**Kick-off: benchtop microplate washer**

A diagnostics company wants to place a washer with the laboratories that run its assay kits. Their staff wash plates by hand-loaded batches, and results suffer when wells are emptied unevenly. The buyer trains the users and sends no technician for routine care. We expect 500 a year.

**It must**
- wash 96- and 384-well plates to ANSI/SLAS (127.76 x 85.48 mm, 14.35 mm high), also on a magnet that raises the plate by up to 8 mm; plate and magnet weigh up to 0.5 kg
- give a 96-well plate three washes of 300 µl within 30 s, loading place to loading place
- leave no more than 4 µl a well on average, and be able to wash loosely attached cells without lifting them
- choose between four buffers without a hose being moved, and come with two 4-litre supply bottles
- keep its fluid passages clear overnight, unattended
- let the user take off the wetted parts of the head without tools

**Room and supply**
- Washer within 400 mm wide and 520 mm deep, without bottles and hoses; everything under a shelf 340 mm above the bench
- No more than 20 kg with empty bottles
- 230 V, 150 W without the vacuum pump
- The laboratory's vacuum pump and waste bottles connect by an 8 mm bore hose; we switch the pump through an IEC 60320 sheet F outlet
- Works alone or from a computer by USB

**Environment:** salt buffers, detergent and dilute bleach, with daily spills. No liquid may reach the mains parts, and a leak must stop the flow. Safety to IEC 61010-1.

**Cost:** 3,000 euros a unit for parts and labour, and no more than 80,000 euros of tooling.

We have our own machining, sheet metal, printing and assembly, and regular suppliers for castings, mouldings in plastic and rubber, extrusions, springs, wire work, coatings and circuit boards.

---

### What thirty seconds and 4 µl ask for

One wash is a fill, a slow descent to the well floor, a sweep across it and a lift. At 2.5 l/min, 96 x 0.3 ml takes 0.7 s. Going down 11 mm at 5 mm/s takes 2.2 s, the sweep 0.3 s and the lift 0.6 s: 3.8 s in all. Three washes, a first emptying and the travel come to about 18 s if all wells are served together.

| Choice | Taken | Why the other loses |
|---|---|---|
| Tubes | 96 to empty, 96 to fill | A row of 8 repeats each of the four emptyings 12 times: 48 x 3.1 s, about 150 s |
| Head | two manifolds, the lower one sliding | On one block, the filling tips follow 11 mm into the wells, or fill from 11 mm higher |
| Sideways travel | the plate | Moving head, column and lift motor shifts about 2.3 kg and two hoses; carrier, saddle and plate are about 1.1 kg |
| Deck | folded 3 mm steel, 3.6 kg without its sides | A 20 mm aluminium plate weighs 8.3 kg and takes washer and bottles to about 22.7 kg |
| Bottles | beside the washer, 319 mm high | On the 243 mm housing they pass the shelf |

### A head that parts on landing

The dispense manifold hangs under the aspirate manifold on an 8 mm rod with 14 mm of travel. Going down, it lands on two stop screws on the carrier, with its tips about 1.5 mm above the plate. The aspirate tubes then go on alone through 2.5 mm holes. The stops turn up by 8 mm for a magnet.

The dispense channels lie half a pitch aside, which leaves 1.0 mm of PVC between each 4.5 mm channel and the holes beside it. The dispense tubes lean 20°, so the jet meets the well's wall rather than its floor. They pass the aspirate tubes with 2 - 0.65 - 0.5 = 0.85 mm to spare. A valve with a narrow bypass slows the fill for cells.

Each manifold sits on two dowels and is held by two long screws, turned by finger to a shoulder. Their springs give 2 x 93 = 186 N, against about 45 N to squeeze the port's O-ring and 12 N of pressure on it at 1.5 bar. The dowels differ in height, so the manifolds can't be exchanged.

### Three driven axes

The plate moves along one ground 10 mm shaft, and a low-friction foot carries the front. A second shaft would have to lie parallel to the first on a folded deck; the foot only needs its height set. The carrier slides ±5 mm front to back. A 384-well plate needs -2.25 to +4.25 mm of that, because the filling tips stand 2 mm behind the aspirate tips.

| Axis | Needs | Drive gives | Load path |
|---|---|---|---|
| Sideways | 1.1 kg at 2 m/s² plus friction: about 5 N | 20 N, direct belt, 40 mm a turn | 26 N pulls 30 mm behind the shaft; bushes 122 mm apart see 6 N |
| Front-back | spring 9.5 N plus friction 2 N | 35 N, self-locking screw | the spring never falls below 3.9 N, so it takes up the backlash |
| Vertical | 1.5 kg: 15 N | 50 N at half current, stalls at 100 N | below |

If the head stalls on a misplaced plate, 100 N acts 150 mm ahead of the lead screw: 15 N m. The carriage takes this as a moment, for which long carriages of size 12 are rated at about 36 N m: a margin of 2.4. If only the front row of tubes strikes, it is 100 N x 182 mm = 18 N m, a margin of 2.0. At full current the motor would stall at 200 N, and the front row would take all 36 N m, so it is set to half, 0.5 A; the remaining 50 N still lift the head's 15 N. The 57 x 15 mm column sees less than 10 MPa, and its two M6 foot screws 18 N m / 7.5 mm / 2 = 1.2 kN each. The foot stands left of the plate's middle, so the saddle's right-hand bush presses on the shaft with 61 N under a central force: 61 x 327 / 4 / 98 = 51 MPa. If only the right-hand column of tubes strikes, it is 101 N and 84 MPa; 304 yields at about 200 MPa. The Tr8 x 2 screw holds the head without a brake, since its 5° lead angle lies below the friction angle.

Even 100 N would press the tubes into a hand. The shield's cheeks therefore close both its sides: the left one reaches to 6 mm above the deck, with notches for the drain boss and the shaft's end, the right one down to the plate's way. But the shield comes off without tools, and a hand can still follow the plate's way in from the loading place. A cover below the keypad must enclose the loading place, and switches on cover and shield must cut the lift motor's current while either is open. How the cover opens for each plate, and where the switches sit out of the spills, has to be worked out.

### A bath under the head

When the plate waits at the right, the head can descend into a trough where the plate would be. Rinsing alone leaves dried salt in 0.7 mm bores, so the bath is ultrasonic, with a 38 mm transducer under a thin steel tank. The aspirate tips reach 1 mm above its floor and the dispense tips dip 2 mm. The tank's whole rim, 376 mm long, is the weir: at 2.5 l/min the water stands 1.6 mm over it. A moat leads the overflow to a drain.

### Keeping mains and buffer apart

A bulkhead and a splash wall divide the housing. Pump, valves and head are on the wet side. The supply and boards are in a dry bay with sealant round its floor and potted cable grommets in the bulkhead, and a fan blows room air into it. Five slots in the deck lead spills to a gutter. Optical sensors on the deck and in the moat stop the pump and shut the valves, also when unplugged.

Pump, ultrasound and seven valves draw 1.7 + 1.3 + 1.2 = 4.2 A at 24 V, or 101 W. A 150 W supply leaves about 50 W for motors and logic.

### Where the tooling money goes

The 80,000 euros go first to the housing mould. The sloping console, the hood and the draughted sides would need welded corners in sheet metal. Moulding the manifolds would take further large tools with hundreds of fine cores, so they are milled and drilled.

| Pieces | Material | Process |
|---|---|---|
| Base, floor plate | steel DC01, 3 and 2 mm | laser, folded, powder coated |
| Bulkhead, rear panel, splash wall | aluminium 5052 | laser, folded |
| Housing | ABS V0, 3.5 mm, console 4.5 mm | injection moulded, painted |
| Manifolds, trough frame, gutter | PVC | milled |
| Head tubes | stainless 316 | cut from drawn tube |
| Trough tank | stainless 316, 0.5 mm | drawn |
| Carrier, saddle, mounts, column, arm | aluminium 6061 | milled |
| Rods, X shaft | stainless 303, 304 | ground |
| Manifold screws, collars | stainless 303 | turned |
| Key mat, channel plugs | silicone, EPDM | pressed in moulds |
| Mist shield | acrylic, 3 mm | laser, bent hot, cemented |
| Bottle rack | stainless 304 wire, 5 mm | bent, welded |

The mould asks for 2.5° on the housing's sides, and for front and rear openings that run out at the rim. Most of the deck's screw holes are drilled in a jig after folding. Dowels place the lift: one in a round hole, one in a slot. Column, plinth and bulkhead are anodised like the arm, since spills come daily and bare aluminium on the wet side would pit where salt is left on it. The fitted holes are masked, and so are the bulkhead's screw seats, which keep it earthed.

Motors, rail, belt, pump, valves, sensors, supply and bottles are bought. One selector block carries the four buffer valves, with strainers that unscrew from outside.

### Hoses, leads, assembly and care

Two hoses loop to the head. The dispense valve slopes at 30° towards the middle of the stroke, so one hose length suits both ends. A flat cable follows the saddle.

The trough, gutter and X drive go on the deck first, then the plate stage and the lift as finished units, then pump, bulkhead and rear panel. The hoses are tested before the housing is lowered. The manifolds slide on from the front. For care, the user loosens two thumbscrews, lifts off the shield and undoes four collars.

### Check against the brief

| Target | Verdict |
|---|---|
| 96 and 384 wells | met: 1.7 mm of sideways and 0.75 mm of front-back travel to spare |
| Magnet, 8 mm and 0.5 kg | met: the raised plate's top, at 102 + 8 + 14.35 = 124.4 mm, passes 3.6 mm under the right cheek and 9.1 mm under the tips; the 0.5 kg is in the 1.1 kg that take 5 of the belt's 20 N |
| Three washes in 30 s | about 18 s worked out; to be tested at full pump flow |
| 4 µl left, cells kept | to be tested |
| Four buffers, two 4-litre bottles | met: the bottles are 270 mm tall and hold about 4.2 litres to the brim; 250 mm tall ones, though sold as 4 litres, hold about 3.9 |
| Clear passages overnight | to be tested |
| Head off without tools | met for both manifolds with their tubes: two thumbscrews, four collars; missed for the two port stems, which are pressed into the mounts; these must slide in, trapped by the manifolds, with hose clips that open by hand, and the reach behind the mounts has to be worked out |
| 400 x 520 mm | met: 359 x 462 mm over screws and fittings |
| 340 mm shelf | met: 319 mm |
| 20 kg | met as drawn: 18 kg, which leaves 2 kg for the cover and switches |
| 230 V, 150 W | 101 W for the main loads; total mains draw to be tested |
| Vacuum hose, pump outlet, alone or by USB | connections met: 8 mm barb, sheet F outlet, keypad with display, USB socket; operation to be tested |
| No liquid at the mains parts, leak stops flow, IEC 61010-1 | IEC 61010-1 missed until the head is guarded; the rest to be tested |
| Salt buffers, detergent, dilute bleach | not shown: they can pit the 303 and 304 rods and screws, and bleach attacks the acetal bushes; a soak test must settle which need 316 or another polymer |
| 3,000 and 80,000 euros | not costed: parts and labour at 500 a year, and all tools, have to be added up; served by the folded deck, milled manifolds and bought drives |

These weak spots stay open:
- The openings for lift and saddle have no seals, so mist reaches rail and belt; brush strips for both have to be worked out.
- There are no encoders; a lost step shows only at the next homing, so the controller must check the home switches after every plate.
- The head's squareness rests on the flatness of the deck under its plinth. What even emptying allows has to be worked out, and the plinth shimmed if folding can't hold it.
- The gutter passes about 0.5 l/min, so a burst hose floods the deck until the sensor acts; if any water then passes the bay's seals, gutter and hose must be widened.
- Both gravity drains leave less than 50 mm above the bench, so their container must stand lower; the buyer has to be asked whether there is room below the bench.

The model that follows doesn't have the cover, the switches, the sliding stems or the brush strips yet. All must be in it before release.

design.py (build123d, millimetres) builds the pieces and their assembly, and ends with product, the parts list, where each made piece names the folder of its shop programs. Its other words: bodies: what moves as one, the first standing still; joins: how the copies of a body hold; joints: a tree, each at 0 in the pose drawn; holds_by: the pair that keeps a setting, or hand, or load; stops: copies that meet at the end of a range; couples: gears, screws, belts and cables; followers: pushed along until they touch; springs: their two ends; cables: drawn only; order: each copy with the way it comes from, and how far; show: about six seconds of the product at work; yearly: how many are made in a year; spec: the ratings, loads, sizes and flows of such a product; drives: what moves each axis; tools: tool points with their payload; unit: two parts of one bought reducer or screw. Part 1 of 5:

FILE: design.py
"""Benchtop microplate washer with a split 96-tube head, buffer switching and two supply bottles."""

import math
from collections import namedtuple

from build123d import *


# ---- Base and floor
WIDTH, DEPTH = 356, 432
FOOT_H, DECK_Z, DECK_T, DECK_R = 20, 75, 3, 2
UNDER_DECK = DECK_Z - DECK_T
SHEET_T, SHEET_R, FLOOR_T, FLOOR_R = 1.5, 1.5, 2, 1.5
FLOOR_PLAY, FLOOR_LIP, FLOOR_FRONT_LIP, FLOOR_TAB_W, FLOOR_TAB_H = 0.5, 12, 30, 20, 33
FLOOR_W, FLOOR_D = WIDTH - 2 * (DECK_T + FLOOR_PLAY), DEPTH - 2 * (DECK_T + FLOOR_PLAY)
FEET = [(0, 20), (-150, 400), (150, 400)]
SIDE_SCREW_Y, SIDE_SCREW_Z = (24, 165, 408), 43
SPILL_Y, SPILL_SLOTS, SPILL_PITCH, FLOOR_BOND_Y = 166, 5, 44, 290
GUTTER_LEFT, GUTTER_RIGHT, GUTTER_W, GUTTER_H, GUTTER_END, GUTTER_BOSS = -122, 112, 20, 17, 8, 8
RUNNEL_W, RUNNEL_DEEP, RUNNEL_FALL, SPILL_X, SPILL_DROP, SPILL_Z, SPILL_THREAD = 12, 12, 1 / 50, -108, 9, 42, 10
BEAD_W, BEAD_H = 2, 4  # of sealant
DRAIN_SLOT_L, VENT_AT, VENT_L, VENT_W, VENT_PITCH, DECK_VENTS, FLOOR_VENTS = 24, (108, 297), 70, 4, 10, 8, 12

# ---- Housing
WALL, CONSOLE_WALL, CORNER_R, SHUT_OFF = 3.5, 4.5, 2, 3  # SHUT_OFF: the lean at which the mould's steel shuts on steel
HOUSING_HALF, HOUSING_FRONT, HOUSING_BACK = 177, 156, 431
SIDE_DRAFT, FRONT_DRAFT, BACK_DRAFT = 2.5, 1, 2
CROWN_Y, CROWN_Z, ROOF_R, NOSE_R, TAIL_R = 245, 243, 330, 5, 12
BEVEL_LEFT, BEVEL_RIGHT = 4, 9
GROOVE_X, GROOVE_W, GROOVE_DEEP = (-147, -78, -9), 1.6, 0.8
CONSOLE_Z, CONSOLE_SLOPE, CONSOLE_LEFT, HOOD_RIGHT = 149, 45, 13, 6
LIFT_OPENING_W, LIFT_OPENING_Z, SLOT_RIGHT, SLOT_Z = 78, 217, 146, 105.5
REAR_OPENING_W, REAR_OPENING_Z = 316, 168
HOUSING_SCREW_Y, HOUSING_SCREW_Z = (235, 385), 87
BUMPER_X, BUMPER_Z, BUMPER_D = (-146, -8), 213, 12

# ---- Console, in its own plane: x to the right, y up the slope, z out of the face
KEYPAD_X, KEYPAD_UP, KEYPAD_W, KEYPAD_H, KEYPAD_R = 91, 64.5, 125, 120, 1
OVERLAY_T, SPACER_T, RECESS, KEY_PLAY = 0.125, 0.5, 2.3, 0.3
ROW_WINDOW_W, ROW_WINDOW_END, MENU_WINDOW_AT, MENU_WINDOW = 16, 11, (25, -14), (49, 38)
PLATE_SINK = RECESS - SHEET_T
DISPLAY_Y, DISPLAY_W, DISPLAY_H, LENS_LAP = 36, 93, 17, 2
SOFT_KEYS, SOFT_KEY_D = [(23 * (i - 1.5), 14.5) for i in range(4)], 12.5
RUN_KEYS, RUN_KEY_D = [(14.5, -42), (35.5, -42)], 14.5
BAR_KEYS, BAR_KEY = [(10.5, -1), (39.5, -1)], (13, 7)
MENU_KEYS, MENU_KEY = [(10.5 + 14.5 * i, y) for y in (-14.5, -27.5) for i in range(3)], (10.5, 6)
NUMBER_PAD_AT, NUMBER_PAD = (-26, -22), (46, 54)
NUMBER_KEYS = [(NUMBER_PAD_AT[0] + 14 * i, NUMBER_PAD_AT[1] + 12.5 * (j - 1.5)) for j in range(4) for i in (-1, 0, 1)]
MAT_AT, MAT, MAT_T, SWITCH_H, PIP_D, PIP_H = (-1, -14.5), (101, 75), 1, 3.1, 3, 0.2
KEY_POSTS, KEY_POST_L = [(x, y) for x in (-54, 54) for y in (-48, 8)], 6
KEY_BOARD_AT, KEY_BOARD = (0, -17.5), (116, 73)
DISPLAY_POSTS, DISPLAY_POST_L = [(x, DISPLAY_Y + y) for x in (-54, 54) for y in (-14.5, 14.5)], 12
PCB_T = 1.6

# ---- Mist shield
SHIELD_X, SHIELD_W, SHIELD_T, SHIELD_R = -82, 180, 3, 8
SHIELD_BOTTOM, SHIELD_TOP, SHIELD_BACK = 58, 222, 157
SHIELD_KNEE, SHIELD_LEAN, SHIELD_BOW = 170, 15, 300
THUMB_PITCH, THUMB_Z = 148, 64
LEFT_CHEEK = [(0, 81), (66, 81), (66, 99), (86, 99), (86, 81), (138, 81), (138, 97)]  # lower edge from the front, round the drain boss and the shaft's end
RIGHT_CHEEK = [(0, 128), (110, 128), (118, 136)]  # over a plate on a magnet, and over the stop screws turned up for it

# ---- Microplate, ANSI/SLAS 1 and 4: 127.76 x 85.48, wells 8 x 12 at 9
WELL_PITCH, NEST_L, NEST_W = 9, 128.6, 86.2
COLUMNS = [WELL_PITCH * (i - 5.5) for i in range(12)]
ROWS = [WELL_PITCH * (j - 3.5) for j in range(8)]
HOME_X, HEAD_X, PLATE_Y, SEAT_Z = 91, -73, 82, 102

# ---- Wash head, from the middle of the tube field at the height of the manifold screws
ASPIRATE_Z, DISPENSE_Z = 181, 150
BLOCK_W, BLOCK_FRONT, BLOCK_BACK, BAR_H, ASPIRATE_TOP = 138, -45, 52, 17, 13.5
CAP_T, MOUNT_T, END_T, BAR_W, BAR_END_R = 4, 16, 10, 149, 13
MOUNT_FRONT = BLOCK_BACK + CAP_T
MOUNT_BACK = MOUNT_FRONT + MOUNT_T
TIE_X, TIE_D, TIE_HOLE, SIDE_SLOT_L, SIDE_SLOT_W, SIDE_SLOT_DEEP = 61.5, 5, 5.3, 75, 6.5, 10.5
CHANNEL_D, HEADER_L, HEADER_H, HEADER_DEEP = 4.5, 104.5, 6.5, 14.5
GALLERY_L, GALLERY_H, GALLERY_R, GALLERY_DEEP, TONGUE_L = 105.5, 9.5, 3, 9.5, 1.5
BAFFLE_T, BAFFLE_HOLE, BAFFLE_HOLE_Z, BAFFLE_BLIND = 2, 3, 1.5, 8
PLUG_D, PLUG_HEAD_D, PLUG_HEAD_T, PLUG_L = 5.2, 7, 1, 4
ASPIRATE_D, ASPIRATE_L, DISPENSE_D, DISPENSE_L, TUBE_WALL, GLUE_GAP, TUBE_WAY = 1.3, 44.5, 1.0, 13, 0.15, 0.05, 2.5
TUBE_SEAT, ASPIRATE_THROAT, DISPENSE_THROAT, THROAT_L = 5.5, 1.1, 0.9, 1.5
DISPENSE_OFFSET, DISPENSE_TILT, DISPENSE_MOUTH = WELL_PITCH / 2, 20, (2.5, 2)  # a dispense tube leaves its block so far from the middle of its well
LABEL_AT, LABEL, LABEL_DEEP = (27, 2.5), (26, 4), 0.4
PORT_X, PORT_D, PORT_SHANK, PORT_FLANGE, PORT_FLANGE_T, PORT_L = 26, 6.5, 9, 13, 2, 34
FEED_BORE, WASTE_BORE, BARB_WALL = 6, 8, 0.75  # hoses 6 x 9 and 8 x 12
SEAL_BORE, SEAL_CORD, SEAL_SEAT = 7, 1.5, 1.2
DOWEL_X, DOWEL_Z, DOWEL_D, DOWEL_L, DOWEL_SEAT, DOWEL_PLAY, DOWEL_SLOT = 65.5, 5, 3, 20, 7, 0.05, 0.6
DOWEL_DEEP = DOWEL_L - DOWEL_SEAT - CAP_T + 0.5
COLLAR_D, COLLAR_L, COLLAR_CHAMFER, COLLAR_HOLE, COLLAR_BORE, COLLAR_SINK = 14, 7, 0.6, 3.2, 6, 3.5
TIE_SPRING_L, TIE_SPRING_SINK, SPRING_SEAT_D = 11, 5, 12.5
SPIGOT_D, SPIGOT_BORE, SPIGOT_L = 7.2, 5.1, TIE_SPRING_L - 0.2
GUIDE_Y, GUIDE_BLOCK_W, GUIDE_TOP, FLANGE_W, FLANGE_T = MOUNT_FRONT + MOUNT_T / 2, 18, 30, 72, 6
BOLT_X, BOLT_Z, CLOCK_PIN_X = 29.5, 22, 44
MOUNT_PIN_X, MOUNT_PIN_L = 19, 10
SLIDE_TRAVEL = ASPIRATE_Z - DISPENSE_Z - BAR_H
SPRING_ROOF, SPRING_FLOOR = 10, 4
ROD_D, PIN_D, PRESS, SLIP = 8, 6, 0.02, 0.02
PIN_BUSH_W, PIN_BUSH_L, PIN_BUSH_DEEP, PIN_BUSH_PRESS, PIN_PLAY, PIN_FLOAT = 9.5, 11, 6, 0.1, 0.25, 0.5

# ---- Lift
LIFT_TRAVEL, SCREW_Y, RAIL_Y, RAIL_H, RAIL_L, RAIL_Z, RAIL_PITCH, CARRIAGE_Z = 55, 232, 265, 13, 110, 150, 25, 178
LIFT_OVERRUN, CARRIAGE_L, LIFT_STOP_X, LIFT_STOP_D, LIFT_STOP_DEEP = 1, 45.4, 9.5, 5, 8
COLUMN_LEFT, COLUMN_RIGHT, COLUMN_T, COLUMN_TOP, COLUMN_BOLTS, COLUMN_PINS = -22, 35, 15, 215, (-5, 19), (-16, 30)
RAIL_W, CARRIAGE_W, SHOULDER_H, LIFT_PIN_D, LIFT_PIN_L = 12, 27, 2, 4, 12
PLINTH_T, PLINTH_LEFT, PLINTH_RIGHT, PLINTH_FRONT, PLINTH_BACK, PLINTH_R = 8, -34, 38, -23, 58, 3
PLINTH_SCREWS = [(x, y) for x in (-28.5, 32.5) for y in (-16, 53)]
PLINTH_PINS, PLINTH_FLOAT = [(x, 5) for x in (-28.5, 32.5)], 0.5
ARM_W, ARM_T, ARM_NOSE, ARM_LEG_W, ARM_LEG_T, ARM_LEG_Z, LIFT_FLAG_X = 50, 16, 16, 34, 7, 162, 21
NEMA_SIDE, NEMA_HOLES, NEMA_PILOT = 42.3, [(x, y) for x in (-15.5, 15.5) for y in (-15.5, 15.5)], 22  # NEMA 17 flange
NUT_HOLES = [(8, 0), (0, 8), (-8, 0), (0, -8)]
CARRIAGE_HOLES = [(x, y) for x in (-10, 10) for y in (-10, 10)]
RAIL_HOLES = [RAIL_PITCH * (i - 2) for i in range(5)]
SENSOR_TAB, SENSOR_TAB_T, FLAG_D = 10, 2.5, 2.5

# ---- Carrier, from the middle of the plate's seat
CARRIER_LEFT, CARRIER_RIGHT, CARRIER_FRONT, CARRIER_BACK, CARRIER_UNDER, CARRIER_TOP = -82, 80, -46, 52, -4, 10
WINDOW_W, WINDOW_FRONT, WINDOW_BACK, FINGER_NOTCH_W, CORNER_NOTCH_X = 120, -30, 39, 75, 55.5
Y_ROD_X, Y_ROD_Z, Y_PIN_X, Y_FLAG_X, Y_TRAVEL = -73.5, 3, 44, -14, 5
REAR_BAR_Y, STOP_X, STOP_SPACER, STOP_TOP, STOP_SCREW_L, STOP_HEAD = 47.5, (-58, 51), 10, 23, 25, 2
NEST_LEAD, NEST_LEAD_ANGLE, NEST_LEAD_R, DATUM_X, DATUM_Z, SPARE_HOLE_Y = 2, 30, 1, 5, 3.5, 29
CLIP_Y, CLIP_W, CLIP_T, CLIP_SCREW_X, CLIP_SCREW_PITCH, CLIP_REACH = -14, 10, 0.1, 73.5, 5, 1.7
SHOE_Y, SHOE_W, SHOE_T, SHOE_BOTTOM, SHOE_TOP, SHOE_WEB = 10, 14, 12, 88, 113, 4
STRIP_LEFT, STRIP_RIGHT, STRIP_W, STRIP_T = -160, 26, 12, 1.5

# ---- X stage, the saddle from the shaft's axis behind the middle of the plate
SHAFT_D, SHAFT_Y, SHAFT_Z, SHAFT_POSTS, SHAFT_FLAT, POST_D, POST_HOLE, BUFFER_L = 10, 147, 86, (-169, 158), 7, 10, 4.3, 5
X_LEFT, X_RIGHT = -168, 2
SADDLE_RIGHT, SADDLE_T, SADDLE_UNDER, SADDLE_TOP, SPARE_HOLE_X = 55, 16, -8.5, 26, (-32, -19)
TAIL_W, TAIL_BACK, TAIL_TOP, UPSTAND_W, UPSTAND_T, UPSTAND_TOP = 58, 30.6, 8, 46, 6, 24
EAR_X, CLAMP_SCREW_X, CLAMP_SCREW_Z, Y_SENSOR_Y = 18, 19, 2.5, 18
BELT_Y, BELT_Z, BELT_W, BELT_PITCH, PULLEY_TEETH, MOTOR_X, IDLER_X = 183, 80.5, 6, 2, 20, 146, -134
X_FLAG_W, X_SENSOR_Y, CLAMP_T, BELT_GAP, FLEX_Y = 6, 200, 1.5, 1.05, 196

# ---- Priming trough, from the middle of its tank on the deck
TROUGH_X, TROUGH_W, TROUGH_FRONT, TROUGH_BACK, TROUGH_H, TROUGH_PAD = -70.5, 132, -55, 49, 21, 1
TROUGH_WALL, TROUGH_FRONT_WALL, TROUGH_CORNER = 3, 4, 3.2
TANK_L, TANK_W, TANK_R, TANK_T, TANK_FLOOR, TANK_SEAT, TANK_FLANGE, TANK_EDGE_R = 110, 75, 9, 0.5, 2.5, 16.5, 3.5, 2
MOAT_FLOOR, TANK_PLAY, TANK_BED = 3, 2, 7
TROUGH_EARS, EAR_H, EAR_D = [(-55, -60), (55, -60), (-74, 38), (74, 38)], 6, 11
TROUGH_RIBS = (-19, 19)
DRAIN_AT, BOSS_X, BOSS_D, SUMP_D = (-76, -6), -82, 34, 26
BOSS_FOOT_X, BOSS_FOOT_W, BOSS_FOOT_R, BOSS_FOOT_H, BOSS_FEET = -102, 52, 12, 3, [(-98, -20), (-85, -27.5)]
BOSS_POST_X, BOSS_POST_D, BOSS_POST_H = -93, 6, 12
DRAIN_BORE, DRAIN_THREAD, DRAIN_THREAD_L, DRAIN_FLANGE_T, DRAIN_DROP = 16, 20, 14, 1.5, 19  # hose 16 x 20
PROBE_SPOT, PROBE_THREAD, PROBE_PAD_R, PROBE_PAD_H, PRISM_D, PRISM_H, PROBE_TAIL_L = (56, -45), 10, 7.5, 9, 6, 4, 14
TRANSDUCER_D = 38

# ---- Rear compartment
PANEL_T, PANEL_R = 3, 4  # rear panel and bulkhead
PANEL_Y, PANEL_W, PANEL_TOP, PANEL_FOOT, PANEL_SCREWS = 422, 330, 174, 20, (-157, -10, 158)
BULKHEAD_X, BAY_FRONT, BULKHEAD_BACK, BULKHEAD_FOOT, BULKHEAD_SCREWS = 25, 214, 401, 17, (222, 325, 392)
SHELF_Z, SPLASH_FOOT, SPLASH_GAP, SPLASH_SCREWS, WALL_GAP, FOAM_T, FOAM_W = 139, 12, 0.3, (45, 162), 3, 3, 10
WALL_GROMMETS, GROMMET_HOLE, GROMMET_BORE, GROMMET_LIP = [(236, 102), (263, 210)], 25, 19, 2
CORE, POWER_CORE, LANE_PITCH = 1, 1.4, 1.4  # AWG 28 and 22
LOW_LEADS = {"leak": (3, 5), "saddle": (7, -2), "x home": (3, -6)}  # cores, and height from the middle of the lower grommet
HIGH_LEADS = [(2, CORE), (3, POWER_CORE), (2, CORE), (2, CORE), (3, CORE), (3, CORE)] + [(2, CORE)] * 4  # on edge, side by side in the upper grommet
LIFT_HOME_DROP, LEAK_AT, LEAK_D, LEAK_H, LEAK_TAB = 6, (-12, 348), 18, 12, 14
RAIL_FOOT, RAIL_UP, COVER_RAIL_L, COVER_RAIL_SCREWS = 15, 19, 166, (-50, 50)
COVER_RAIL_Y = sum(HOUSING_SCREW_Y) / 2
BOARD_AT, BOARD, BOARD_CORNER, BOARD_POST_L = (343, 154), (150, 90), (20, 12), 10
BOARD_HOLES = [(u, v) for u in (-70, 52) for v in (-40, 40)]
USB_V = -12
SOCKETS = {  # the middle of each socket on the main board
    "dispense valve": (-57, 38), "pump": (-44, 38), "vacuum valve": (-31, 38), "flow valve": (-19, 38), "vacuum sensor": (-6, 38), "flow sensor": (8, 38),
    "selector": (27, 38), "fan": (41, 38), "saddle": (-52, -38), "x motor": (-30, -38), "lift motor": (-13, -38), "generator": (3, -38), "relay": (16, -38),
    "supply": (36, -37), "keys": (-68, 21), "display": (-68, -1), "lift home": (-68, -16), "x home": (-68, -29), "level": (-58, 29), "leak": (-14, 13)}
KEY_SOCKET = (-1, -35)
PORT_H, LOW_LINE, HIGH_LINE, LUG_T, VALVE_LUG, INLINE_LUG = 15, 106, 162, 3, 16, 13
SELECTOR_X, SELECTOR_PITCH, SELECTOR_SCREWS = -76, 24, (-24, 24)
PUMP_AT, PUMP_HOLES = (-54, 317), [(x, y) for x in (-20, 20) for y in (-19, 19)]
FLOW_SENSOR_Y, FLOW_VALVE_Y, VALVE_BEND_Y, VALVE_RUN, VALVE_TILT = 366, 355, 321, 34, 30
VACUUM_X, VACUUM_H, VACUUM_VALVE_Y, VACUUM_SENSOR_Y, DRAIN_Z = -138, 22, 315, 368, 46
SUPPLY_AT, SUPPLY_POST_L, SUPPLY_HOLES = VENT_AT, 5, [(x, y) for x in (-58.5, 58.5) for y in (-38.5, 38.5)]
INLET_AT, INLET_CUT, OUTLET_AT, OUTLET_CUT, SOCKET_PITCH = (130, 138), (27.5, 47.5), (88, 107), (32.5, 25), 40
FAN_AT, FAN_PITCH, FAN_T, FUSE_AT = (80, 146), 32, 10, (54, 107)
RELAY_AT, RELAY_PITCH, GROMMET_AT = (72, 390.5), 34, (44, 246)
EARTH_AT, BOND_AT, LOW_BOND_AT, PANEL_BOND_AT = (151, 395), (151, 383), (125, 232), (142, 100)  # earth studs
GENERATOR_AT, GENERATOR_POST_L, GENERATOR_HOLES = (88, 365), 10, [(x, y) for x in (-45, 45) for y in (-25, 25)]

# ---- Bottles and rack, from the middle of the rack on the bench
RACK_AT, RACK_TURN = (269, 200), 2
WIRE_D, RING_L, RING_W, RING_R, RING_Z = 5, 322, 165, 24, (47, 126)
RUNNER_X, RUNNER_R, HOOK_Z, HOOK_R = 57, 8, 136, 5
BOTTLE_Y, BOTTLE_D, BOTTLE_WALL, BOTTLE_H, BOTTLE_HEEL = 81, 155, 2.7, 270, 15
SHOULDER_Z, STEP_D, STEP_Z, NECK_D, NECK_Z = 200, 124, 237, 86, 252
NECK_PITCH, NECK_FROM, NECK_ARC, NECK_START, BEAD_D, BEAD_TIP, FLANK = 5.08, 80, 280, 4.25, 88.8, 1.2, 30  # SP-400 neck, size 89, 5 turns an inch
LID_D, LID_H, LID_T, LID_DRAFT, LID_RIBS, COUPLING_HOLE = 95, 17.5, 3, 0.15, 60, 18
LID_BORE, LID_GROOVE_D, LID_GROOVE_TIP, LID_GROOVE_RISE, LID_RELIEF_D, LID_RELIEF, LID_PILOT = 86.7, 89.4, 1.5, 0.15, 89.8, 7.6, 1
ELBOW_Z, ELBOW_L, ELBOW_TURNS = 34, 33, (-8, 4)


# ======== Helpers

PLUS_X, MINUS_X, PLUS_Y, MINUS_Y, UP, DOWN = (1, 0, 0), (-1, 0, 0), (0, 1, 0), (0, -1, 0), (0, 0, 1), (0, 0, -1)
PITCH = {2: 0.4, 2.5: 0.45, 3: 0.5, 4: 0.7, 5: 0.8, 6: 1, 10: 1.5}
STANDING = (Align.CENTER, Align.CENTER, Align.MIN)
LEAD_IN = 0.3

# A hole: its mouth, the way into the metal, and how it is made (drill, lead: drilled with a lead-in, flat, ream or tap).
Bore = namedtuple("Bore", "at along d depth kind through", defaults=("drill", False))


def tan(degrees):
    return math.tan(math.radians(degrees))


def at(point, axis=UP, x=None):
    """The place whose z points along axis."""
    return Location(Plane(point, x_dir=x or (PLUS_Y if abs(axis[0]) > 0.9 else PLUS_X), z_dir=axis))


def block(x0, x1, y0, y1, z0, z1, mode=Mode.ADD):
    with Locations(((x0 + x1) / 2, (y0 + y1) / 2, (z0 + z1) / 2)):
        Box(abs(x1 - x0), abs(y1 - y0), abs(z1 - z0), mode=mode)


def peg(point, axis, d, length, mode=Mode.ADD):
    with Locations(at(point, axis)):
        Cylinder(d / 2, length, align=STANDING, mode=mode)


def drill(holes):
    """Cuts the holes: tapped ones at the major diameter with the core drilled on, reamed ones with a lead-in."""
    tools = []
    for hole in holes:
        plane = Plane(at(hole.at, hole.along))
        tools.append(Solid.make_cylinder(hole.d / 2, hole.depth, plane))
        if hole.kind == "tap" and not hole.through:
            tools.append(Solid.make_cylinder((hole.d - PITCH[hole.d]) / 2, 3 * PITCH[hole.d], plane.offset(hole.depth)))
        if hole.kind == "ream" and not hole.through:
            tools.append(Solid.make_cylinder(round(hole.d, 1) / 2 - 0.1, 0.6, plane.offset(hole.depth)))
        if hole.kind == "ream":
            tools.append(Solid.make_cone(hole.d / 2 + LEAD_IN, hole.d / 2, LEAD_IN, plane))
        if hole.kind == "lead":  # the cone starts outside, for a mouth in a sloping face
            tools.append(Solid.make_cone(hole.d / 2 + 3 * LEAD_IN, hole.d / 2, 3 * LEAD_IN, plane.offset(-2 * LEAD_IN)))
    if tools:
        add(tools, mode=Mode.SUBTRACT)


def turned(outline):
    """Revolves an outline of (radius, z) about z."""
    with BuildPart() as piece:
        with BuildSketch(Plane.XZ):
            Polygon(*outline, align=None)
        revolve(axis=Axis.Z)
    return piece.part


def sleeve(outer, inner, length):
    with BuildPart() as piece:
        Cylinder(outer / 2, length, align=STANDING)
        Hole(inner / 2)
    return piece.part


def folded(plane, line, t, *radii):
    """The section of a sheet of thickness t that follows a centre line, with one inside radius, or one for each bend."""
    points = [Vector(*p) for p in line]
    normals = [Vector(a.Y - b.Y, b.X - a.X).normalized() for a, b in zip(points, points[1:])]
    mitres = [(a + b) / (1 + a.dot(b)) * (t / 2) for a, b in zip(normals[:1] + normals, normals + normals[-1:])]
    face = Face(Wire.make_polygon([p + m for p, m in zip(points, mitres)] + [p - m for p, m in zip(points, mitres)][::-1]))
    for k, r in zip(range(1, len(points) - 1), radii * len(points)):
        left = 1 if normals[k - 1].cross(normals[k]).Z > 0 else -1
        for side, radius in ((left, r), (-left, r + t)):
            face = face.fillet_2d(radius, [face.vertices().sort_by_distance(points[k] + mitres[k] * side)[0]])
    return plane * face


def tray(width, depth, sides, ends, t, r, way):
    """A sheet whose outer face lies on z = 0, with four flanges folded up (way 1) or down (way -1)."""
    for plane, span, other, height in ((Plane.XZ, width, depth, sides), (Plane.YZ, depth, width, ends)):
        half = (span - t) / 2
        line = [(-half, way * height), (-half, way * t / 2), (half, way * t / 2), (half, way * height)]
        extrude(folded(plane, line, t, r), amount=other / 2 - r - t, both=True)


def corners(piece, axis, *spots):
    """The edges along axis that pass nearest to the spots."""
    return [piece.edges().filter_by(axis).sort_by_distance(spot)[0] for spot in spots]


def inside_corners(face):
    """The vertices at which a face's outline turns sharply inward."""
    ring = lambda vertex: [vertex.center() + Vector(0.2, 0).rotate(Axis.Z, 30 * k + 7) for k in range(12)]
    return [vertex for vertex in face.vertices() if sum(face.is_inside(spot) for spot in ring(vertex)) > 6]


def creases(piece):
    """The edges at which two faces meet at an angle."""
    normals = {}
    for face in piece.faces():
        for edge in face.edges():
            normals.setdefault(edge, []).append(face.normal_at(edge @ 0.5))
    return [edge for edge, (a, b) in normals.items() if a.get_angle(b) > 5]


def wire(points, radii, d):
    """Round wire bent through points."""
    with BuildPart() as piece:
        with BuildLine() as path:
            for k in range(1, len(points) - 1):
                a, b, c = (Vector(p) for p in points[k - 1:k + 2])
                u, v = (b - a).normalized(), (c - b).normalized()
                cut = radii[k - 1] * tan(u.get_angle(v) / 2)
                start = a if k == 1 else end
                if (b - u * cut - start).length > 1e-6:
                    Line(start, b - u * cut)
                end = b + v * cut
                TangentArc(b - u * cut, end, tangent=u)
            Line(end, points[-1])
        with BuildSketch(Plane(points[0], z_dir=Vector(points[1]) - Vector(points[0]))):
            Circle(d / 2)
        sweep(path=path.wire())
    return piece.part


# ======== Chassis

SIDES = (-1, 1)
RAIL_SCREW_X = HOUSING_HALF - WALL - RAIL_FOOT + 4.5
THUMB_X = [SHIELD_X + side * THUMB_PITCH / 2 for side in SIDES]
DRAIN_X, DRAIN_Y = TROUGH_X + DRAIN_AT[0], PLATE_Y + DRAIN_AT[1]
X_SENSOR_X = HOME_X + (TAIL_W - X_FLAG_W) / 2
TROUGH_SCREWS = [(TROUGH_X + x, PLATE_Y + y) for x, y in TROUGH_EARS]
PLINTH_BOLTS = [(HEAD_X + x, SCREW_Y + y) for x, y in PLINTH_SCREWS]
X_MOTOR_SCREWS = [(MOTOR_X + x, BELT_Y + y) for x, y in NEMA_HOLES]
PLINTH_DOWELS = [(HEAD_X + x, SCREW_Y + y) for x, y in PLINTH_PINS]
PROBE_AT, BOSS_POST_AT = (TROUGH_X + PROBE_SPOT[0], PLATE_Y + PROBE_SPOT[1]), (TROUGH_X + BOSS_POST_X, DRAIN_Y)
BOSS_SCREWS = [(TROUGH_X + x, PLATE_Y + y) for x, y in BOSS_FEET]
GUTTER_SCREWS = [(GUTTER_LEFT + GUTTER_END / 2, SPILL_Y), (GUTTER_RIGHT - GUTTER_END / 2, SPILL_Y)]
PANEL_IN = PANEL_Y - PANEL_T
THICK_SCREWS = [(x, PANEL_Y - PANEL_FOOT + 5) for x in PANEL_SCREWS] + [(BULKHEAD_X - BULKHEAD_FOOT + 5, y) for y in BULKHEAD_SCREWS]
THIN_SCREWS = [(side * RAIL_SCREW_X, COVER_RAIL_Y + y) for side in SIDES for y in COVER_RAIL_SCREWS] + [(x, BAY_FRONT + SPLASH_FOOT - 4.5) for x in SPLASH_SCREWS]
SHEET_SCREWS = THICK_SCREWS + THIN_SCREWS
DECK_UNIT_SCREWS = ([(PUMP_AT[0] + x, PUMP_AT[1] + y) for x, y in PUMP_HOLES]
                    + [(VACUUM_X + side * lug, y) for y, lug in ((VACUUM_VALVE_Y, VALVE_LUG), (VACUUM_SENSOR_Y, INLINE_LUG)) for side in SIDES])
SUPPLY_SCREWS = [(SUPPLY_AT[0] - y, SUPPLY_AT[1] + x) for x, y in SUPPLY_HOLES]
RELAY_SCREWS = [(RELAY_AT[0] + side * RELAY_PITCH / 2, RELAY_AT[1]) for side in SIDES]
BASE_HOLES = [Bore((x, y, DECK_Z), DOWN, d, DECK_T, kind, True) for kind, d, spots in (  # drilled after folding
    ("drill", 4.5, [(x, SHAFT_Y) for x in SHAFT_POSTS]), ("drill", 3.4, X_MOTOR_SCREWS), ("ream", LIFT_PIN_D + SLIP, PLINTH_DOWELS[:1]),
    ("tap", 3, TROUGH_SCREWS + BOSS_SCREWS + GUTTER_SCREWS + SHEET_SCREWS + DECK_UNIT_SCREWS + RELAY_SCREWS
     + [BOSS_POST_AT, (X_SENSOR_X, X_SENSOR_Y + SENSOR_TAB), (LEAK_AT[0], LEAK_AT[1] - LEAK_TAB)])) for x, y in spots]
BASE_HOLES += [Bore((x, 0, THUMB_Z), PLUS_Y, 5.4, DECK_T, "drill", True) for x in THUMB_X]


def make_base(holes=BASE_HOLES, dowel_slot=True):
    with BuildPart() as pan:
        tray(WIDTH, DEPTH, DECK_Z - FOOT_H, DECK_Z - FOOT_H, DECK_T, DECK_R, -1)
    with BuildPart() as base:
        with Locations((0, DEPTH / 2, DECK_Z)):
            add(pan.part)
        for y in (0, DEPTH - DECK_T):  # the front and rear flanges close the corners
            block(-WIDTH / 2, WIDTH / 2, y, y + DECK_T, FOOT_H, UNDER_DECK - DECK_R - DECK_T)
        with BuildSketch(Plane.XY.offset(DECK_Z)):
            for d, spots in ((3.4, SUPPLY_SCREWS), (4, [EARTH_AT, BOND_AT, LOW_BOND_AT]), (5.4, PLINTH_BOLTS), (NEMA_PILOT + 0.3, [(MOTOR_X, BELT_Y)]),
                             (TRANSDUCER_D + 10, [(TROUGH_X, PLATE_Y)]), (DRAIN_THREAD + 1, [(DRAIN_X, DRAIN_Y)]), (PROBE_THREAD + 1, [PROBE_AT]), (GROMMET_HOLE, [GROMMET_AT])):
                with Locations(*spots):
                    Circle(d / 2)
            with Locations((HEAD_X, SCREW_Y)):  # the lift motor hangs through the deck
                RectangleRounded(NEMA_SIDE + 1.5, NEMA_SIDE + 1.5, 3)
            if dowel_slot:  # the plinth's second dowel only keeps it from turning, and is free toward the first
                with Locations(PLINTH_DOWELS[1]):
                    SlotCenterToCenter(2 * PLINTH_FLOAT, LIFT_PIN_D + SLIP)
            with Locations((IDLER_X + 1, BELT_Y)):  # the idler slides to tension the belt
                SlotCenterToCenter(6, 5.3)
            with Locations((0, SPILL_Y)):  # spills and leaks run off into the gutter, ahead of the belt
                with GridLocations(SPILL_PITCH, 1, SPILL_SLOTS, 1):
                    SlotOverall(DRAIN_SLOT_L, VENT_W)
            with Locations(VENT_AT):  # the fan's air leaves the dry bay under the supply
                with GridLocations(VENT_PITCH, 1, DECK_VENTS, 1):
                    SlotOverall(VENT_L, VENT_W, rotation=90)
        extrude(amount=-DECK_T, mode=Mode.SUBTRACT)
        drill([Bore((DRAIN_X, DEPTH, DRAIN_Z), MINUS_Y, DRAIN_THREAD + 0.3, DECK_T), Bore((SPILL_X, DEPTH, SPILL_Z), MINUS_Y, 12.3, DECK_T)]
              + [Bore((side * WIDTH / 2, y, SIDE_SCREW_Z), (-side, 0, 0), 3.6, DECK_T) for side in SIDES for y in SIDE_SCREW_Y])
        drill(holes)
    return base.part


RUNNEL_LEFT, RUNNEL_RIGHT, RUNNEL_KNEE = GUTTER_LEFT + GUTTER_END, GUTTER_RIGHT - GUTTER_END, SPILL_X + RUNNEL_W / 2
GUTTER_BACK = GUTTER_W / 2 + GUTTER_BOSS
GUTTER_HOLES = ([Bore((x, 0, 0), DOWN, 3.4, GUTTER_H, "drill", True) for x, _ in GUTTER_SCREWS]
                + [Bore((SPILL_X, GUTTER_BACK, -SPILL_DROP), MINUS_Y, SPILL_THREAD, GUTTER_BACK - RUNNEL_W / 2, "tap")])


def runnel_floor(x):
    return (x - RUNNEL_KNEE) * RUNNEL_FALL - RUNNEL_DEEP


def make_spill_gutter(holes=GUTTER_HOLES, runnel=True):
    """It lies under the deck's slots, with its rim on z = 0, and falls to a hose at its left end."""
    with BuildPart() as way:
        with BuildSketch():
            with Locations(((RUNNEL_LEFT + RUNNEL_RIGHT) / 2, 0)):
                SlotOverall(RUNNEL_RIGHT - RUNNEL_LEFT, RUNNEL_W)
        extrude(amount=-RUNNEL_DEEP)
        split(bisect_by=Plane((RUNNEL_KNEE, 0, -RUNNEL_DEEP), z_dir=(-RUNNEL_FALL, 0, 1)), keep=Keep.TOP)
    with BuildPart() as gutter:
        block(GUTTER_LEFT, GUTTER_RIGHT, -GUTTER_W / 2, GUTTER_W / 2, -GUTTER_H, 0)
        block(GUTTER_LEFT, 2 * SPILL_X - GUTTER_LEFT, 0, GUTTER_BACK, -GUTTER_H, 0)
        fillet(corners(gutter, Axis.Z, (2 * SPILL_X - GUTTER_LEFT, GUTTER_W / 2, -1)), 6.5)
        if runnel:
            add(way.part, mode=Mode.SUBTRACT)
        drill(holes)
    return gutter.part


GENERATOR_SCREWS = [(GENERATOR_AT[0] + x, GENERATOR_AT[1] + y) for x, y in GENERATOR_HOLES]


def make_floor_plate():
    tabs = {-1: SIDE_SCREW_Y, 1: (*SIDE_SCREW_Y, FLOOR_BOND_Y)}  # one more holds the earth stud, clear of the floor
    with BuildPart() as floor:
        tray(FLOOR_W, FLOOR_D, FLOOR_TAB_H, FLOOR_FRONT_LIP, FLOOR_T, FLOOR_R, 1)  # the tall front lip carries the front foot's load out to the sides
        for side in SIDES:
            with BuildSketch(Plane.YZ):  # rear and sides are low lips, the sides with round-headed tabs, which lead in and bend out to their screws
                with Locations((FLOOR_T - FLOOR_D / 2, FLOOR_LIP)):
                    Rectangle(DEPTH, FLOOR_TAB_H, align=Align.MIN)
                with Locations(*[(y - DEPTH / 2, 0) for y in tabs[side]]):
                    SlotOverall(2 * FLOOR_TAB_H - 1, FLOOR_TAB_W, rotation=90, mode=Mode.SUBTRACT)
            extrude(amount=side * WIDTH, mode=Mode.SUBTRACT)
        with BuildSketch():
            for d, spots in ((6.4, FEET), (3.4, GENERATOR_SCREWS)):
                with Locations(*[(x, y - DEPTH / 2) for x, y in spots]):
                    Circle(d / 2)
            with Locations((VENT_AT[0], VENT_AT[1] - DEPTH / 2)):  # air outlet
                with GridLocations(VENT_PITCH, 1, FLOOR_VENTS, 1):
                    SlotOverall(VENT_L, VENT_W, rotation=90)
        extrude(amount=FLOOR_T, mode=Mode.SUBTRACT)
        drill([Bore((side * FLOOR_W / 2, y - DEPTH / 2, SIDE_SCREW_Z - FOOT_H), (-side, 0, 0), 4 if y == FLOOR_BOND_Y else 4.2, FLOOR_T) for side in SIDES for y in tabs[side]])
    return floor.part


def side_wall(side, inward=0):
    """The housing's side at the height of its screws: a point and the outward normal."""
    normal = Vector(side, 0, tan(SIDE_DRAFT)).normalized()
    return Vector(side * (HOUSING_HALF - (HOUSING_SCREW_Z - DECK_Z) * tan(SIDE_DRAFT)), 0, HOUSING_SCREW_Z) - normal * inward, normal


RAIL_SPOT, RAIL_NORMAL = side_wall(1, WALL)
RAIL_ORIGIN = Vector(RAIL_SCREW_X, 0, DECK_Z)


def make_cover_rail():
    middle = side_wall(1, WALL + SHEET_T / 2)[0] - RAIL_ORIGIN
    leg = [(middle.X - (z - middle.Z) * tan(SIDE_DRAFT), z) for z in (SHEET_T / 2, RAIL_UP)]
    with BuildPart() as rail:
        extrude(folded(Plane.XZ, [(-5, SHEET_T / 2), *leg], SHEET_T, SHEET_R), amount=COVER_RAIL_L / 2, both=True)
        drill([Bore((0, y, 0), UP, 3.6, SHEET_T) for y in COVER_RAIL_SCREWS]
              + [Bore(tuple(RAIL_SPOT - RAIL_ORIGIN + (0, y - COVER_RAIL_Y, 0)), tuple(-RAIL_NORMAL), 4.2, SHEET_T) for y in HOUSING_SCREW_Y])
    return rail.part


def on_wall(y, z, tilt=0):
    return at((BULKHEAD_X, y, z), MINUS_X, PLUS_Y) * Rot(0, 0, -tilt)


# The dispense valve slopes down to the middle of the head's stroke, so that its hose is long enough at both ends of it.
FLOW_SENSOR, FLOW_VALVE = on_wall(FLOW_SENSOR_Y, LOW_LINE), on_wall(FLOW_VALVE_Y, HIGH_LINE)
DISPENSE_VALVE = on_wall(VALVE_BEND_Y, HIGH_LINE, VALVE_TILT) * Pos(-VALVE_RUN, 0, 0)
WALL_UNIT_SCREWS = [place * Pos(0, side * lug, 0) for place, lug in ((FLOW_SENSOR, INLINE_LUG), (FLOW_VALVE, VALVE_LUG), (DISPENSE_VALVE, VALVE_LUG)) for side in SIDES]
BOARD_POSTS = [(BOARD_AT[0] + u, BOARD_AT[1] + v) for u, v in BOARD_HOLES]
BULKHEAD_DRY, BEND_TOP = BULKHEAD_X + PANEL_T, DECK_Z + PANEL_T + PANEL_R


def bay_outline(gap):
    """The room under the console and the roof, seen from the side, less a gap to the housing and the rear panel."""
    drop = (CONSOLE_WALL + gap) / math.cos(math.radians(CONSOLE_SLOPE))
    front, back = front_y(CONSOLE_Z) + WALL + gap, PANEL_IN - gap
    with BuildSketch() as outline:
        Polygon((front, DECK_Z), (back, DECK_Z), *[(y, CONSOLE_Z + (y - front_y(CONSOLE_Z)) * tan(CONSOLE_SLOPE) - drop) for y in (back, front)], align=None)
        with Locations((CROWN_Y, CROWN_Z - ROOF_R)):
            Circle(ROOF_R - WALL - gap, mode=Mode.INTERSECT)
    return outline.sketch


def make_bulkhead():
    """Parts the wet side from the dry bay, from the deck to the roof."""
    outline = bay_outline(WALL_GAP)
    line = [(BULKHEAD_X - BULKHEAD_FOOT, DECK_Z + PANEL_T / 2), (BULKHEAD_X + PANEL_T / 2, DECK_Z + PANEL_T / 2), (BULKHEAD_X + PANEL_T / 2, BEND_TOP + 2)]
    with BuildPart() as bulkhead:
        with BuildSketch(Plane.YZ.offset(BULKHEAD_X)):
            add(outline)
        extrude(amount=PANEL_T)
        block(BULKHEAD_X, BULKHEAD_DRY, 0, BAY_FRONT, DECK_Z, SHELF_Z - 2, Mode.SUBTRACT)  # the Y motor passes here
        block(BULKHEAD_X, BULKHEAD_DRY, 0, DEPTH, DECK_Z, BEND_TOP + 2, Mode.SUBTRACT)
        extrude(folded(Plane.XZ.offset(-BAY_FRONT), line, PANEL_T, PANEL_R), amount=BULKHEAD_BACK - BAY_FRONT, dir=PLUS_Y)
        drill([Bore((BULKHEAD_X - BULKHEAD_FOOT + 5, y, DECK_Z), UP, 3.6, PANEL_T) for y in BULKHEAD_SCREWS]
              + [Bore(tuple(place.position), PLUS_X, 4.2, PANEL_T) for place in WALL_UNIT_SCREWS]
              + [Bore((BULKHEAD_X, y, z), PLUS_X, d, PANEL_T) for d, spots in ((GROMMET_HOLE, WALL_GROMMETS), (4.2, BOARD_POSTS)) for y, z in spots])
    return bulkhead.part


def make_bulkhead_seal():
    """A foam lip on the bulkhead's wet face; it lies against the console, the roof and the rear panel."""
    outer, inner = bay_outline(0), bay_outline(FOAM_W)
    left, heel = BULKHEAD_X - FOAM_T, (PANEL_IN, DECK_Z + PANEL_T)
    with BuildPart() as seal:
        with BuildSketch(Plane.YZ.offset(left)) as band:
            add(outer)
            add(inner, mode=Mode.SUBTRACT)
            with Locations(heel):
                Rectangle(PANEL_IN - BULKHEAD_BACK, 2 * FOAM_W, align=(Align.MAX, Align.MIN))
                Rectangle(DEPTH, PANEL_T, align=(Align.MAX, Align.MAX), mode=Mode.SUBTRACT)
            fillet(band.vertices().sort_by_distance(heel)[0], PANEL_R)
            with Locations((BAY_FRONT, SHELF_Z - 2)):
                Rectangle(BAY_FRONT, SHELF_Z, align=(Align.MAX, Align.MAX), mode=Mode.SUBTRACT)
        extrude(amount=FOAM_T)
    return seal.part


def splash_section(x):
    wall, front = BAY_FRONT + SHEET_T / 2, front_y(SHELF_Z) + WALL + 1
    line = [(BAY_FRONT + SPLASH_FOOT, DECK_Z + SHEET_T / 2), (wall, DECK_Z + SHEET_T / 2), (wall, SHELF_Z), (front, SHELF_Z)]
    return folded(Plane.YZ.offset(x), line, SHEET_T, SHEET_R)


def make_splash_wall():
    """Shuts the dry bay behind and above the saddle's way."""
    front, left = front_y(SHELF_Z) + WALL + 1, BULKHEAD_DRY + SPLASH_GAP
    spot, normal = side_wall(1, WALL + 0.7)
    with BuildPart() as splash:
        extrude(splash_section(left), amount=HOUSING_HALF - left, dir=PLUS_X)
        split(bisect_by=Plane(spot, z_dir=normal), keep=Keep.BOTTOM)
        split(bisect_by=Plane((side_x(SHELF_Z) - BEVEL_RIGHT - WALL, front, 0), z_dir=(1, -1, 0)), keep=Keep.BOTTOM)
        drill([Bore((x, y, DECK_Z), UP, 3.6, SHEET_T) for x, y in THIN_SCREWS[-2:]])
    return splash.part


def make_bay_seal():
    """One unbroken bead of sealant round the floor of the dry bay, and the plug between the bulkhead and the rear panel."""
    thick, thin, top = PANEL_T + PANEL_R, SHEET_T + SHEET_R, DECK_Z + BEAD_H
    rear, right, heel = PANEL_Y - PANEL_FOOT, RAIL_SCREW_X - 5, (PANEL_IN, DECK_Z + PANEL_T)
    bend, toe = (BAY_FRONT + SHEET_T, DECK_Z + SHEET_T), BAY_FRONT + SPLASH_FOOT
    with BuildPart() as bead:
        block(BULKHEAD_DRY - thick, BULKHEAD_DRY + SPLASH_GAP, BAY_FRONT, BULKHEAD_BACK, DECK_Z, DECK_Z + thick)  # in the heels of the bulkhead and the splash wall
        block(BULKHEAD_DRY, HOUSING_HALF - WALL - 1, BAY_FRONT, BAY_FRONT + thin, DECK_Z, DECK_Z + thin)
        peg((BULKHEAD_DRY - thick, BAY_FRONT, DECK_Z + thick), PLUS_Y, 2 * thick, DEPTH, Mode.SUBTRACT)
        peg((BULKHEAD_DRY + SPLASH_GAP, BAY_FRONT + thin, DECK_Z + thin), PLUS_X, 2 * thin, WIDTH, Mode.SUBTRACT)
        extrude(splash_section(BULKHEAD_DRY), amount=SPLASH_GAP, dir=PLUS_X)  # up the joint between them
        block(BULKHEAD_X - BULKHEAD_FOOT, BULKHEAD_DRY, BULKHEAD_BACK, rear, DECK_Z, DECK_Z + PANEL_T)  # between the feet of the bulkhead and the rear panel
        with BuildSketch(Plane.YZ.offset(BULKHEAD_X)) as corner:  # behind the foam
            Polygon((BULKHEAD_BACK, heel[1]), heel, (PANEL_IN, BEND_TOP + 2), (BULKHEAD_BACK, BEND_TOP + 2), align=None)
            fillet(corner.vertices().sort_by_distance(heel)[0], PANEL_R)
        extrude(amount=PANEL_T + BEAD_W)
        block(BULKHEAD_DRY, right, rear - BEAD_W, rear, DECK_Z, top)  # along the rear panel's foot
        with BuildSketch(Plane.YZ.offset(right - BEAD_W)) as kerb:  # along the cover rail's foot, and over the splash wall's
            Polygon(bend, (toe, bend[1]), (toe, DECK_Z), (rear, DECK_Z), (rear, top), (bend[0], top), align=None)
            fillet(kerb.vertices().sort_by_distance(bend)[0], SHEET_R)
        extrude(amount=BEAD_W)
    return bead.part


def lane_y(k):
    return LANE_PITCH * ((len(HIGH_LEADS) - 1) / 2 - k)


def row(count, d):
    return [d * (k - (count - 1) / 2) for k in range(count)]


def potting(spots):
    """Sealant that fills a grommet's bore round the cores; spots: across, up and diameter of each."""
    with BuildPart() as filling:
        with BuildSketch(Plane.YZ.offset(-GROMMET_LIP)):
            Circle(GROMMET_BORE / 2)
            for y, z, d in spots:
                with Locations((y, z)):
                    Circle(d / 2 + 0.02, mode=Mode.SUBTRACT)
        extrude(amount=PANEL_T + 2 * GROMMET_LIP)
    return filling.part


def make_lower_potting():
    return potting([(y, z, CORE) for count, z in LOW_LEADS.values() for y in row(count, CORE)])


def make_upper_potting():
    return potting([(lane_y(k), z, d) for k, (count, d) in enumerate(HIGH_LEADS) for z in row(count, d)] + [(y, -LIFT_HOME_DROP, CORE) for y in row(3, CORE)])


BOARD_X = BULKHEAD_X + BOARD_POST_L
INLET_X = [SELECTOR_X + SELECTOR_PITCH * (i - 1.5) for i in range(4)]
FAN_SCREWS = [(FAN_AT[0] + u * FAN_PITCH / 2, FAN_AT[1] + v * FAN_PITCH / 2) for u in SIDES for v in SIDES]
SOCKET_SCREWS = [(x + side * SOCKET_PITCH / 2, z) for x, z in (INLET_AT, OUTLET_AT) for side in SIDES]


def make_rear_panel():
    """The origin is on the deck at the middle of its outer face."""
    line = [(-PANEL_FOOT, PANEL_T / 2), (-PANEL_T / 2, PANEL_T / 2), (-PANEL_T / 2, PANEL_TOP - DECK_Z)]
    with BuildPart() as panel:
        extrude(folded(Plane.YZ, line, PANEL_T, PANEL_R), amount=PANEL_W / 2, both=True)
        with BuildSketch(Plane.XZ.shift_origin((0, 0, -DECK_Z))):
            for d, spots in ((14.5, [(x, LOW_LINE) for x in INLET_X]), (12.3, [(VACUUM_X, DECK_Z + VACUUM_H), FUSE_AT]), (4, [PANEL_BOND_AT]),
                             (3.4, [(SELECTOR_X + x, LOW_LINE) for x in SELECTOR_SCREWS] + FAN_SCREWS + SOCKET_SCREWS)):
                with Locations(*spots):
                    Circle(d / 2)
            with Locations(INLET_AT):  # IEC 60320 C14 with switch and fuse
                RectangleRounded(*INLET_CUT, 1.5)
            with Locations(OUTLET_AT):  # IEC 60320 sheet F, for the vacuum pump
                RectangleRounded(*OUTLET_CUT, 1.5)
            with Locations((BOARD_X + PCB_T + 5.5, BOARD_AT[1] + USB_V)):  # USB-B
                RectangleRounded(14, 15, 1.5)
            with Locations(FAN_AT):
                with GridLocations(1, 7, 1, 4):
                    SlotOverall(26, 4)
        extrude(amount=PANEL_T, mode=Mode.SUBTRACT)
        drill([Bore((x, 5 - PANEL_FOOT, 0), UP, 3.6, PANEL_T) for x in PANEL_SCREWS])
    return panel.part


# ======== Housing and console

def front_y(z):
    return HOUSING_FRONT + (z - DECK_Z) * tan(FRONT_DRAFT)


def side_x(z):
    return HOUSING_HALF - (z - DECK_Z) * tan(SIDE_DRAFT)


def roof_z(y, t=0):
    return CROWN_Z - ROOF_R + math.sqrt((ROOF_R - t) ** 2 - (y - CROWN_Y) ** 2)


SLOPE_WAY = Vector(0, 1, tan(CONSOLE_SLOPE)).normalized()
CONSOLE = Plane(Vector(KEYPAD_X, front_y(CONSOLE_Z), CONSOLE_Z) + SLOPE_WAY * KEYPAD_UP, x_dir=PLUS_X, z_dir=Vector(PLUS_X).cross(SLOPE_WAY))
ROOF_AXIS = Axis((0, CROWN_Y, CROWN_Z - ROOF_R), PLUS_X)

def housing_body(t):
    """The housing's outside (t = 0), or the room inside a wall of t."""
    low = DECK_Z - (1 if t else 0)
    nose_y, tail_y = front_y(roof_z(HOUSING_FRONT)) + t, HOUSING_BACK - (roof_z(HOUSING_BACK) - DECK_Z) * tan(BACK_DRAFT) - t
    nose, tail = (nose_y, roof_z(nose_y, t)), (tail_y, roof_z(tail_y, t))
    corner = Vector(CONSOLE_LEFT, front_y(CONSOLE_Z), CONSOLE_Z)
    cheek = Plane(corner, z_dir=SLOPE_WAY.cross(Vector(HOOD_RIGHT, nose_y - t, roof_z(nose_y - t)) - corner))
    with BuildPart() as scoop:  # the room over the console
        add(CONSOLE.offset(-CONSOLE_WALL if t else 0) * Box(WIDTH, WIDTH, WIDTH / 2, align=STANDING, mode=Mode.PRIVATE))
        split(bisect_by=cheek.offset(-t), keep=Keep.TOP)
        fillet(scoop.edges().sort_by_distance(corner)[0], CORNER_R + t)  # where the console meets the hood's cheek
    with BuildPart() as body:
        with BuildSketch(Plane.YZ) as profile:
            with BuildLine():
                Polyline(nose, (HOUSING_FRONT + t, low), (HOUSING_BACK - t, low), tail)
                ThreePointArc(tail, (CROWN_Y, CROWN_Z - t), nose)
            make_face()
            fillet(profile.vertices().sort_by_distance(nose)[0], NOSE_R - t)
            fillet(profile.vertices().sort_by_distance(tail)[0], TAIL_R - t)
        extrude(amount=WIDTH, both=True)
        for side in SIDES:
            spot, normal = side_wall(side, t)
            split(bisect_by=Plane(spot, z_dir=normal), keep=Keep.BOTTOM)
        add(scoop.part, mode=Mode.SUBTRACT)
        edge = corner + (side_x(CONSOLE_Z) - BEVEL_RIGHT - CONSOLE_LEFT, 0, 0)
        right = side_wall(1)[1]
        for normal in (Vector(0, -1, tan(FRONT_DRAFT)), CONSOLE.z_dir):  # bevels down the right-hand edges
            split(bisect_by=Plane(edge, z_dir=normal + right).offset(-t), keep=Keep.BOTTOM)
        with BuildSketch(Plane.XZ.offset(-CROWN_Y)):  # bevels and grooves along the roof
            for side, bevel in zip(SIDES, (BEVEL_LEFT, BEVEL_RIGHT)):
                x = side_x(CROWN_Z) - bevel - t * math.sqrt(2)
                Polygon(*[(side * (x + u), CROWN_Z + v) for u, v in ((-2, 2), (24, -24), (24, 2))][::side], align=None)
            for x in () if t else GROOVE_X:
                Polygon((x - GROOVE_W, CROWN_Z + 2), (x - GROOVE_W / 4, CROWN_Z - GROOVE_DEEP),
                        (x + GROOVE_W / 4, CROWN_Z - GROOVE_DEEP), (x + GROOVE_W, CROWN_Z + 2), align=None)
        revolve(axis=ROOF_AXIS, mode=Mode.SUBTRACT)
        if t:  # the inside corners
            fillet([edge for edge in creases(body) if edge.center().Z > DECK_Z], CORNER_R)
    return body.part


def front_opening(reach=5):
    """For the lift and the saddle. It runs out at the rim, and widens toward the front, as far as reach, for the mould's slide."""
    left, right, lean = HEAD_X - LIFT_OPENING_W / 2, HEAD_X + LIFT_OPENING_W / 2, 1.5
    with BuildPart() as opening:
        for ahead in (-2 * WALL, WALL + reach):  # of the wall's inner foot
            with BuildSketch(Plane.XZ.offset(ahead - HOUSING_FRONT - WALL)):
                Polygon((left - lean, DECK_Z - 1), (SLOT_RIGHT + lean, DECK_Z - 1), (SLOT_RIGHT, SLOT_Z),
                        (right + lean, SLOT_Z), (right, LIFT_OPENING_Z), (left, LIFT_OPENING_Z), align=None)
                offset(amount=ahead * tan(SHUT_OFF), kind=Kind.INTERSECTION)
        loft(ruled=True)
    return opening.part


def rear_opening():
    """For the rear panel. It runs out at the rim, and its sides lean for the mould's core."""
    half, low = REAR_OPENING_W / 2, DECK_Z - 1
    lean = (REAR_OPENING_Z - low) * tan(SHUT_OFF)
    with BuildPart() as opening:
        with BuildSketch(Plane.XZ.offset(-HOUSING_BACK)):
            Polygon((-half - lean, low), (half + lean, low), (half, REAR_OPENING_Z), (-half, REAR_OPENING_Z), align=None)
        extrude(amount=12, both=True)
    return opening.part


def console_openings():
    """The keypad's recess and the window behind it; their upper walls stand along the mould's pull."""
    with BuildPart() as openings:
        for half_w, bottom, top, z0, z1 in ((KEYPAD_W / 2 + 0.3, -KEYPAD_H / 2 - 0.3, KEYPAD_H / 2 + 0.3, -RECESS, 1),
                                            (KEYPAD_W / 2 - 3.2, 4.5 - KEYPAD_H / 2, KEYPAD_H / 2 - 5.2, -CONSOLE_WALL - 0.5, 0.5 - RECESS)):
            rise = z1 - z0
            with BuildSketch(CONSOLE.offset(z0)):
                Polygon((-half_w, bottom), (half_w, bottom), (half_w, top), (-half_w, top), align=None)
            with BuildSketch(CONSOLE.offset(z1)):
                wide, high = half_w + 0.05 * rise, top + 1.1 * rise
                Polygon((-wide, bottom), (wide, bottom), (wide, high), (-wide, high), align=None)
            loft(ruled=True)
    return openings.part


HOUSING_HOLES = [Bore(tuple(side_wall(side, -0.01)[0] + (0, y, 0)), tuple(-side_wall(side)[1]), 3.6, WALL + 1, "drill", True) for side in SIDES for y in HOUSING_SCREW_Y]


def make_housing(holes=HOUSING_HOLES):
    outside, cuts = housing_body(0), (housing_body(WALL), front_opening(), rear_opening(), console_openings())
    with BuildPart() as housing:
        add(outside)
        for cut in cuts:
            add(cut, mode=Mode.SUBTRACT)
        drill(holes)
    return housing.part


def key_outlines(play):
    with BuildSketch() as keys:
        for spots, d in ((SOFT_KEYS, SOFT_KEY_D), (RUN_KEYS, RUN_KEY_D)):
            with Locations(*spots):
                Circle(d / 2 + play)
        for spots, (w, h), r in ((BAR_KEYS, BAR_KEY, 1), ([NUMBER_PAD_AT], NUMBER_PAD, 5), (MENU_KEYS, MENU_KEY, 1)):
            with Locations(*spots):
                RectangleRounded(w + 2 * play, h + 2 * play, r + play)
    return keys.sketch


def make_keypad_overlay():
    """One closed film over the keys and the display, to be wiped down."""
    with BuildPart() as overlay:
        with BuildSketch():
            RectangleRounded(KEYPAD_W, KEYPAD_H, KEYPAD_R)
        extrude(amount=OVERLAY_T)
    return overlay.part


def make_keypad_spacer():
    """Its windows leave the film so wide a span that a key's stroke of 0.4 takes 1.4 N at most from it, and 2 to 3 N with mat and switch."""
    with BuildPart() as spacer:
        with BuildSketch():
            RectangleRounded(KEYPAD_W, KEYPAD_H, KEYPAD_R)
            for (left, y), *_, (right, _) in (SOFT_KEYS, RUN_KEYS):
                with Locations(((left + right) / 2, y)):
                    SlotOverall(right - left + 2 * ROW_WINDOW_END, ROW_WINDOW_W, mode=Mode.SUBTRACT)
            for spot, size, r in ((NUMBER_PAD_AT, [side + 2 * KEY_PLAY for side in NUMBER_PAD], 5 + KEY_PLAY), (MENU_WINDOW_AT, MENU_WINDOW, 3), ((0, DISPLAY_Y), (DISPLAY_W, DISPLAY_H), 1.5)):
                with Locations(spot):
                    RectangleRounded(*size, r, mode=Mode.SUBTRACT)
        extrude(amount=SPACER_T)
    return spacer.part


def make_keypad_plate():
    keys = key_outlines(KEY_PLAY)
    with BuildPart() as plate:
        with BuildSketch():
            RectangleRounded(KEYPAD_W, KEYPAD_H, KEYPAD_R)
            add(keys, mode=Mode.SUBTRACT)
            with Locations((0, DISPLAY_Y)):
                RectangleRounded(DISPLAY_W + 2 * LENS_LAP + 0.6, DISPLAY_H + 2 * LENS_LAP + 0.6, 1.3, mode=Mode.SUBTRACT)
            with Locations(*KEY_POSTS, *DISPLAY_POSTS):
                Circle(4.2 / 2, mode=Mode.SUBTRACT)
        extrude(amount=SHEET_T)
    return plate.part


def make_display_lens():
    with BuildPart() as lens:
        with BuildSketch():
            RectangleRounded(DISPLAY_W + 2 * LENS_LAP, DISPLAY_H + 2 * LENS_LAP, 1)
        extrude(amount=SHEET_T)
    return lens.part


MAT_FEET = [(x, y) for x in (-49, 0, 47) for y in (-50, -20, 6)]
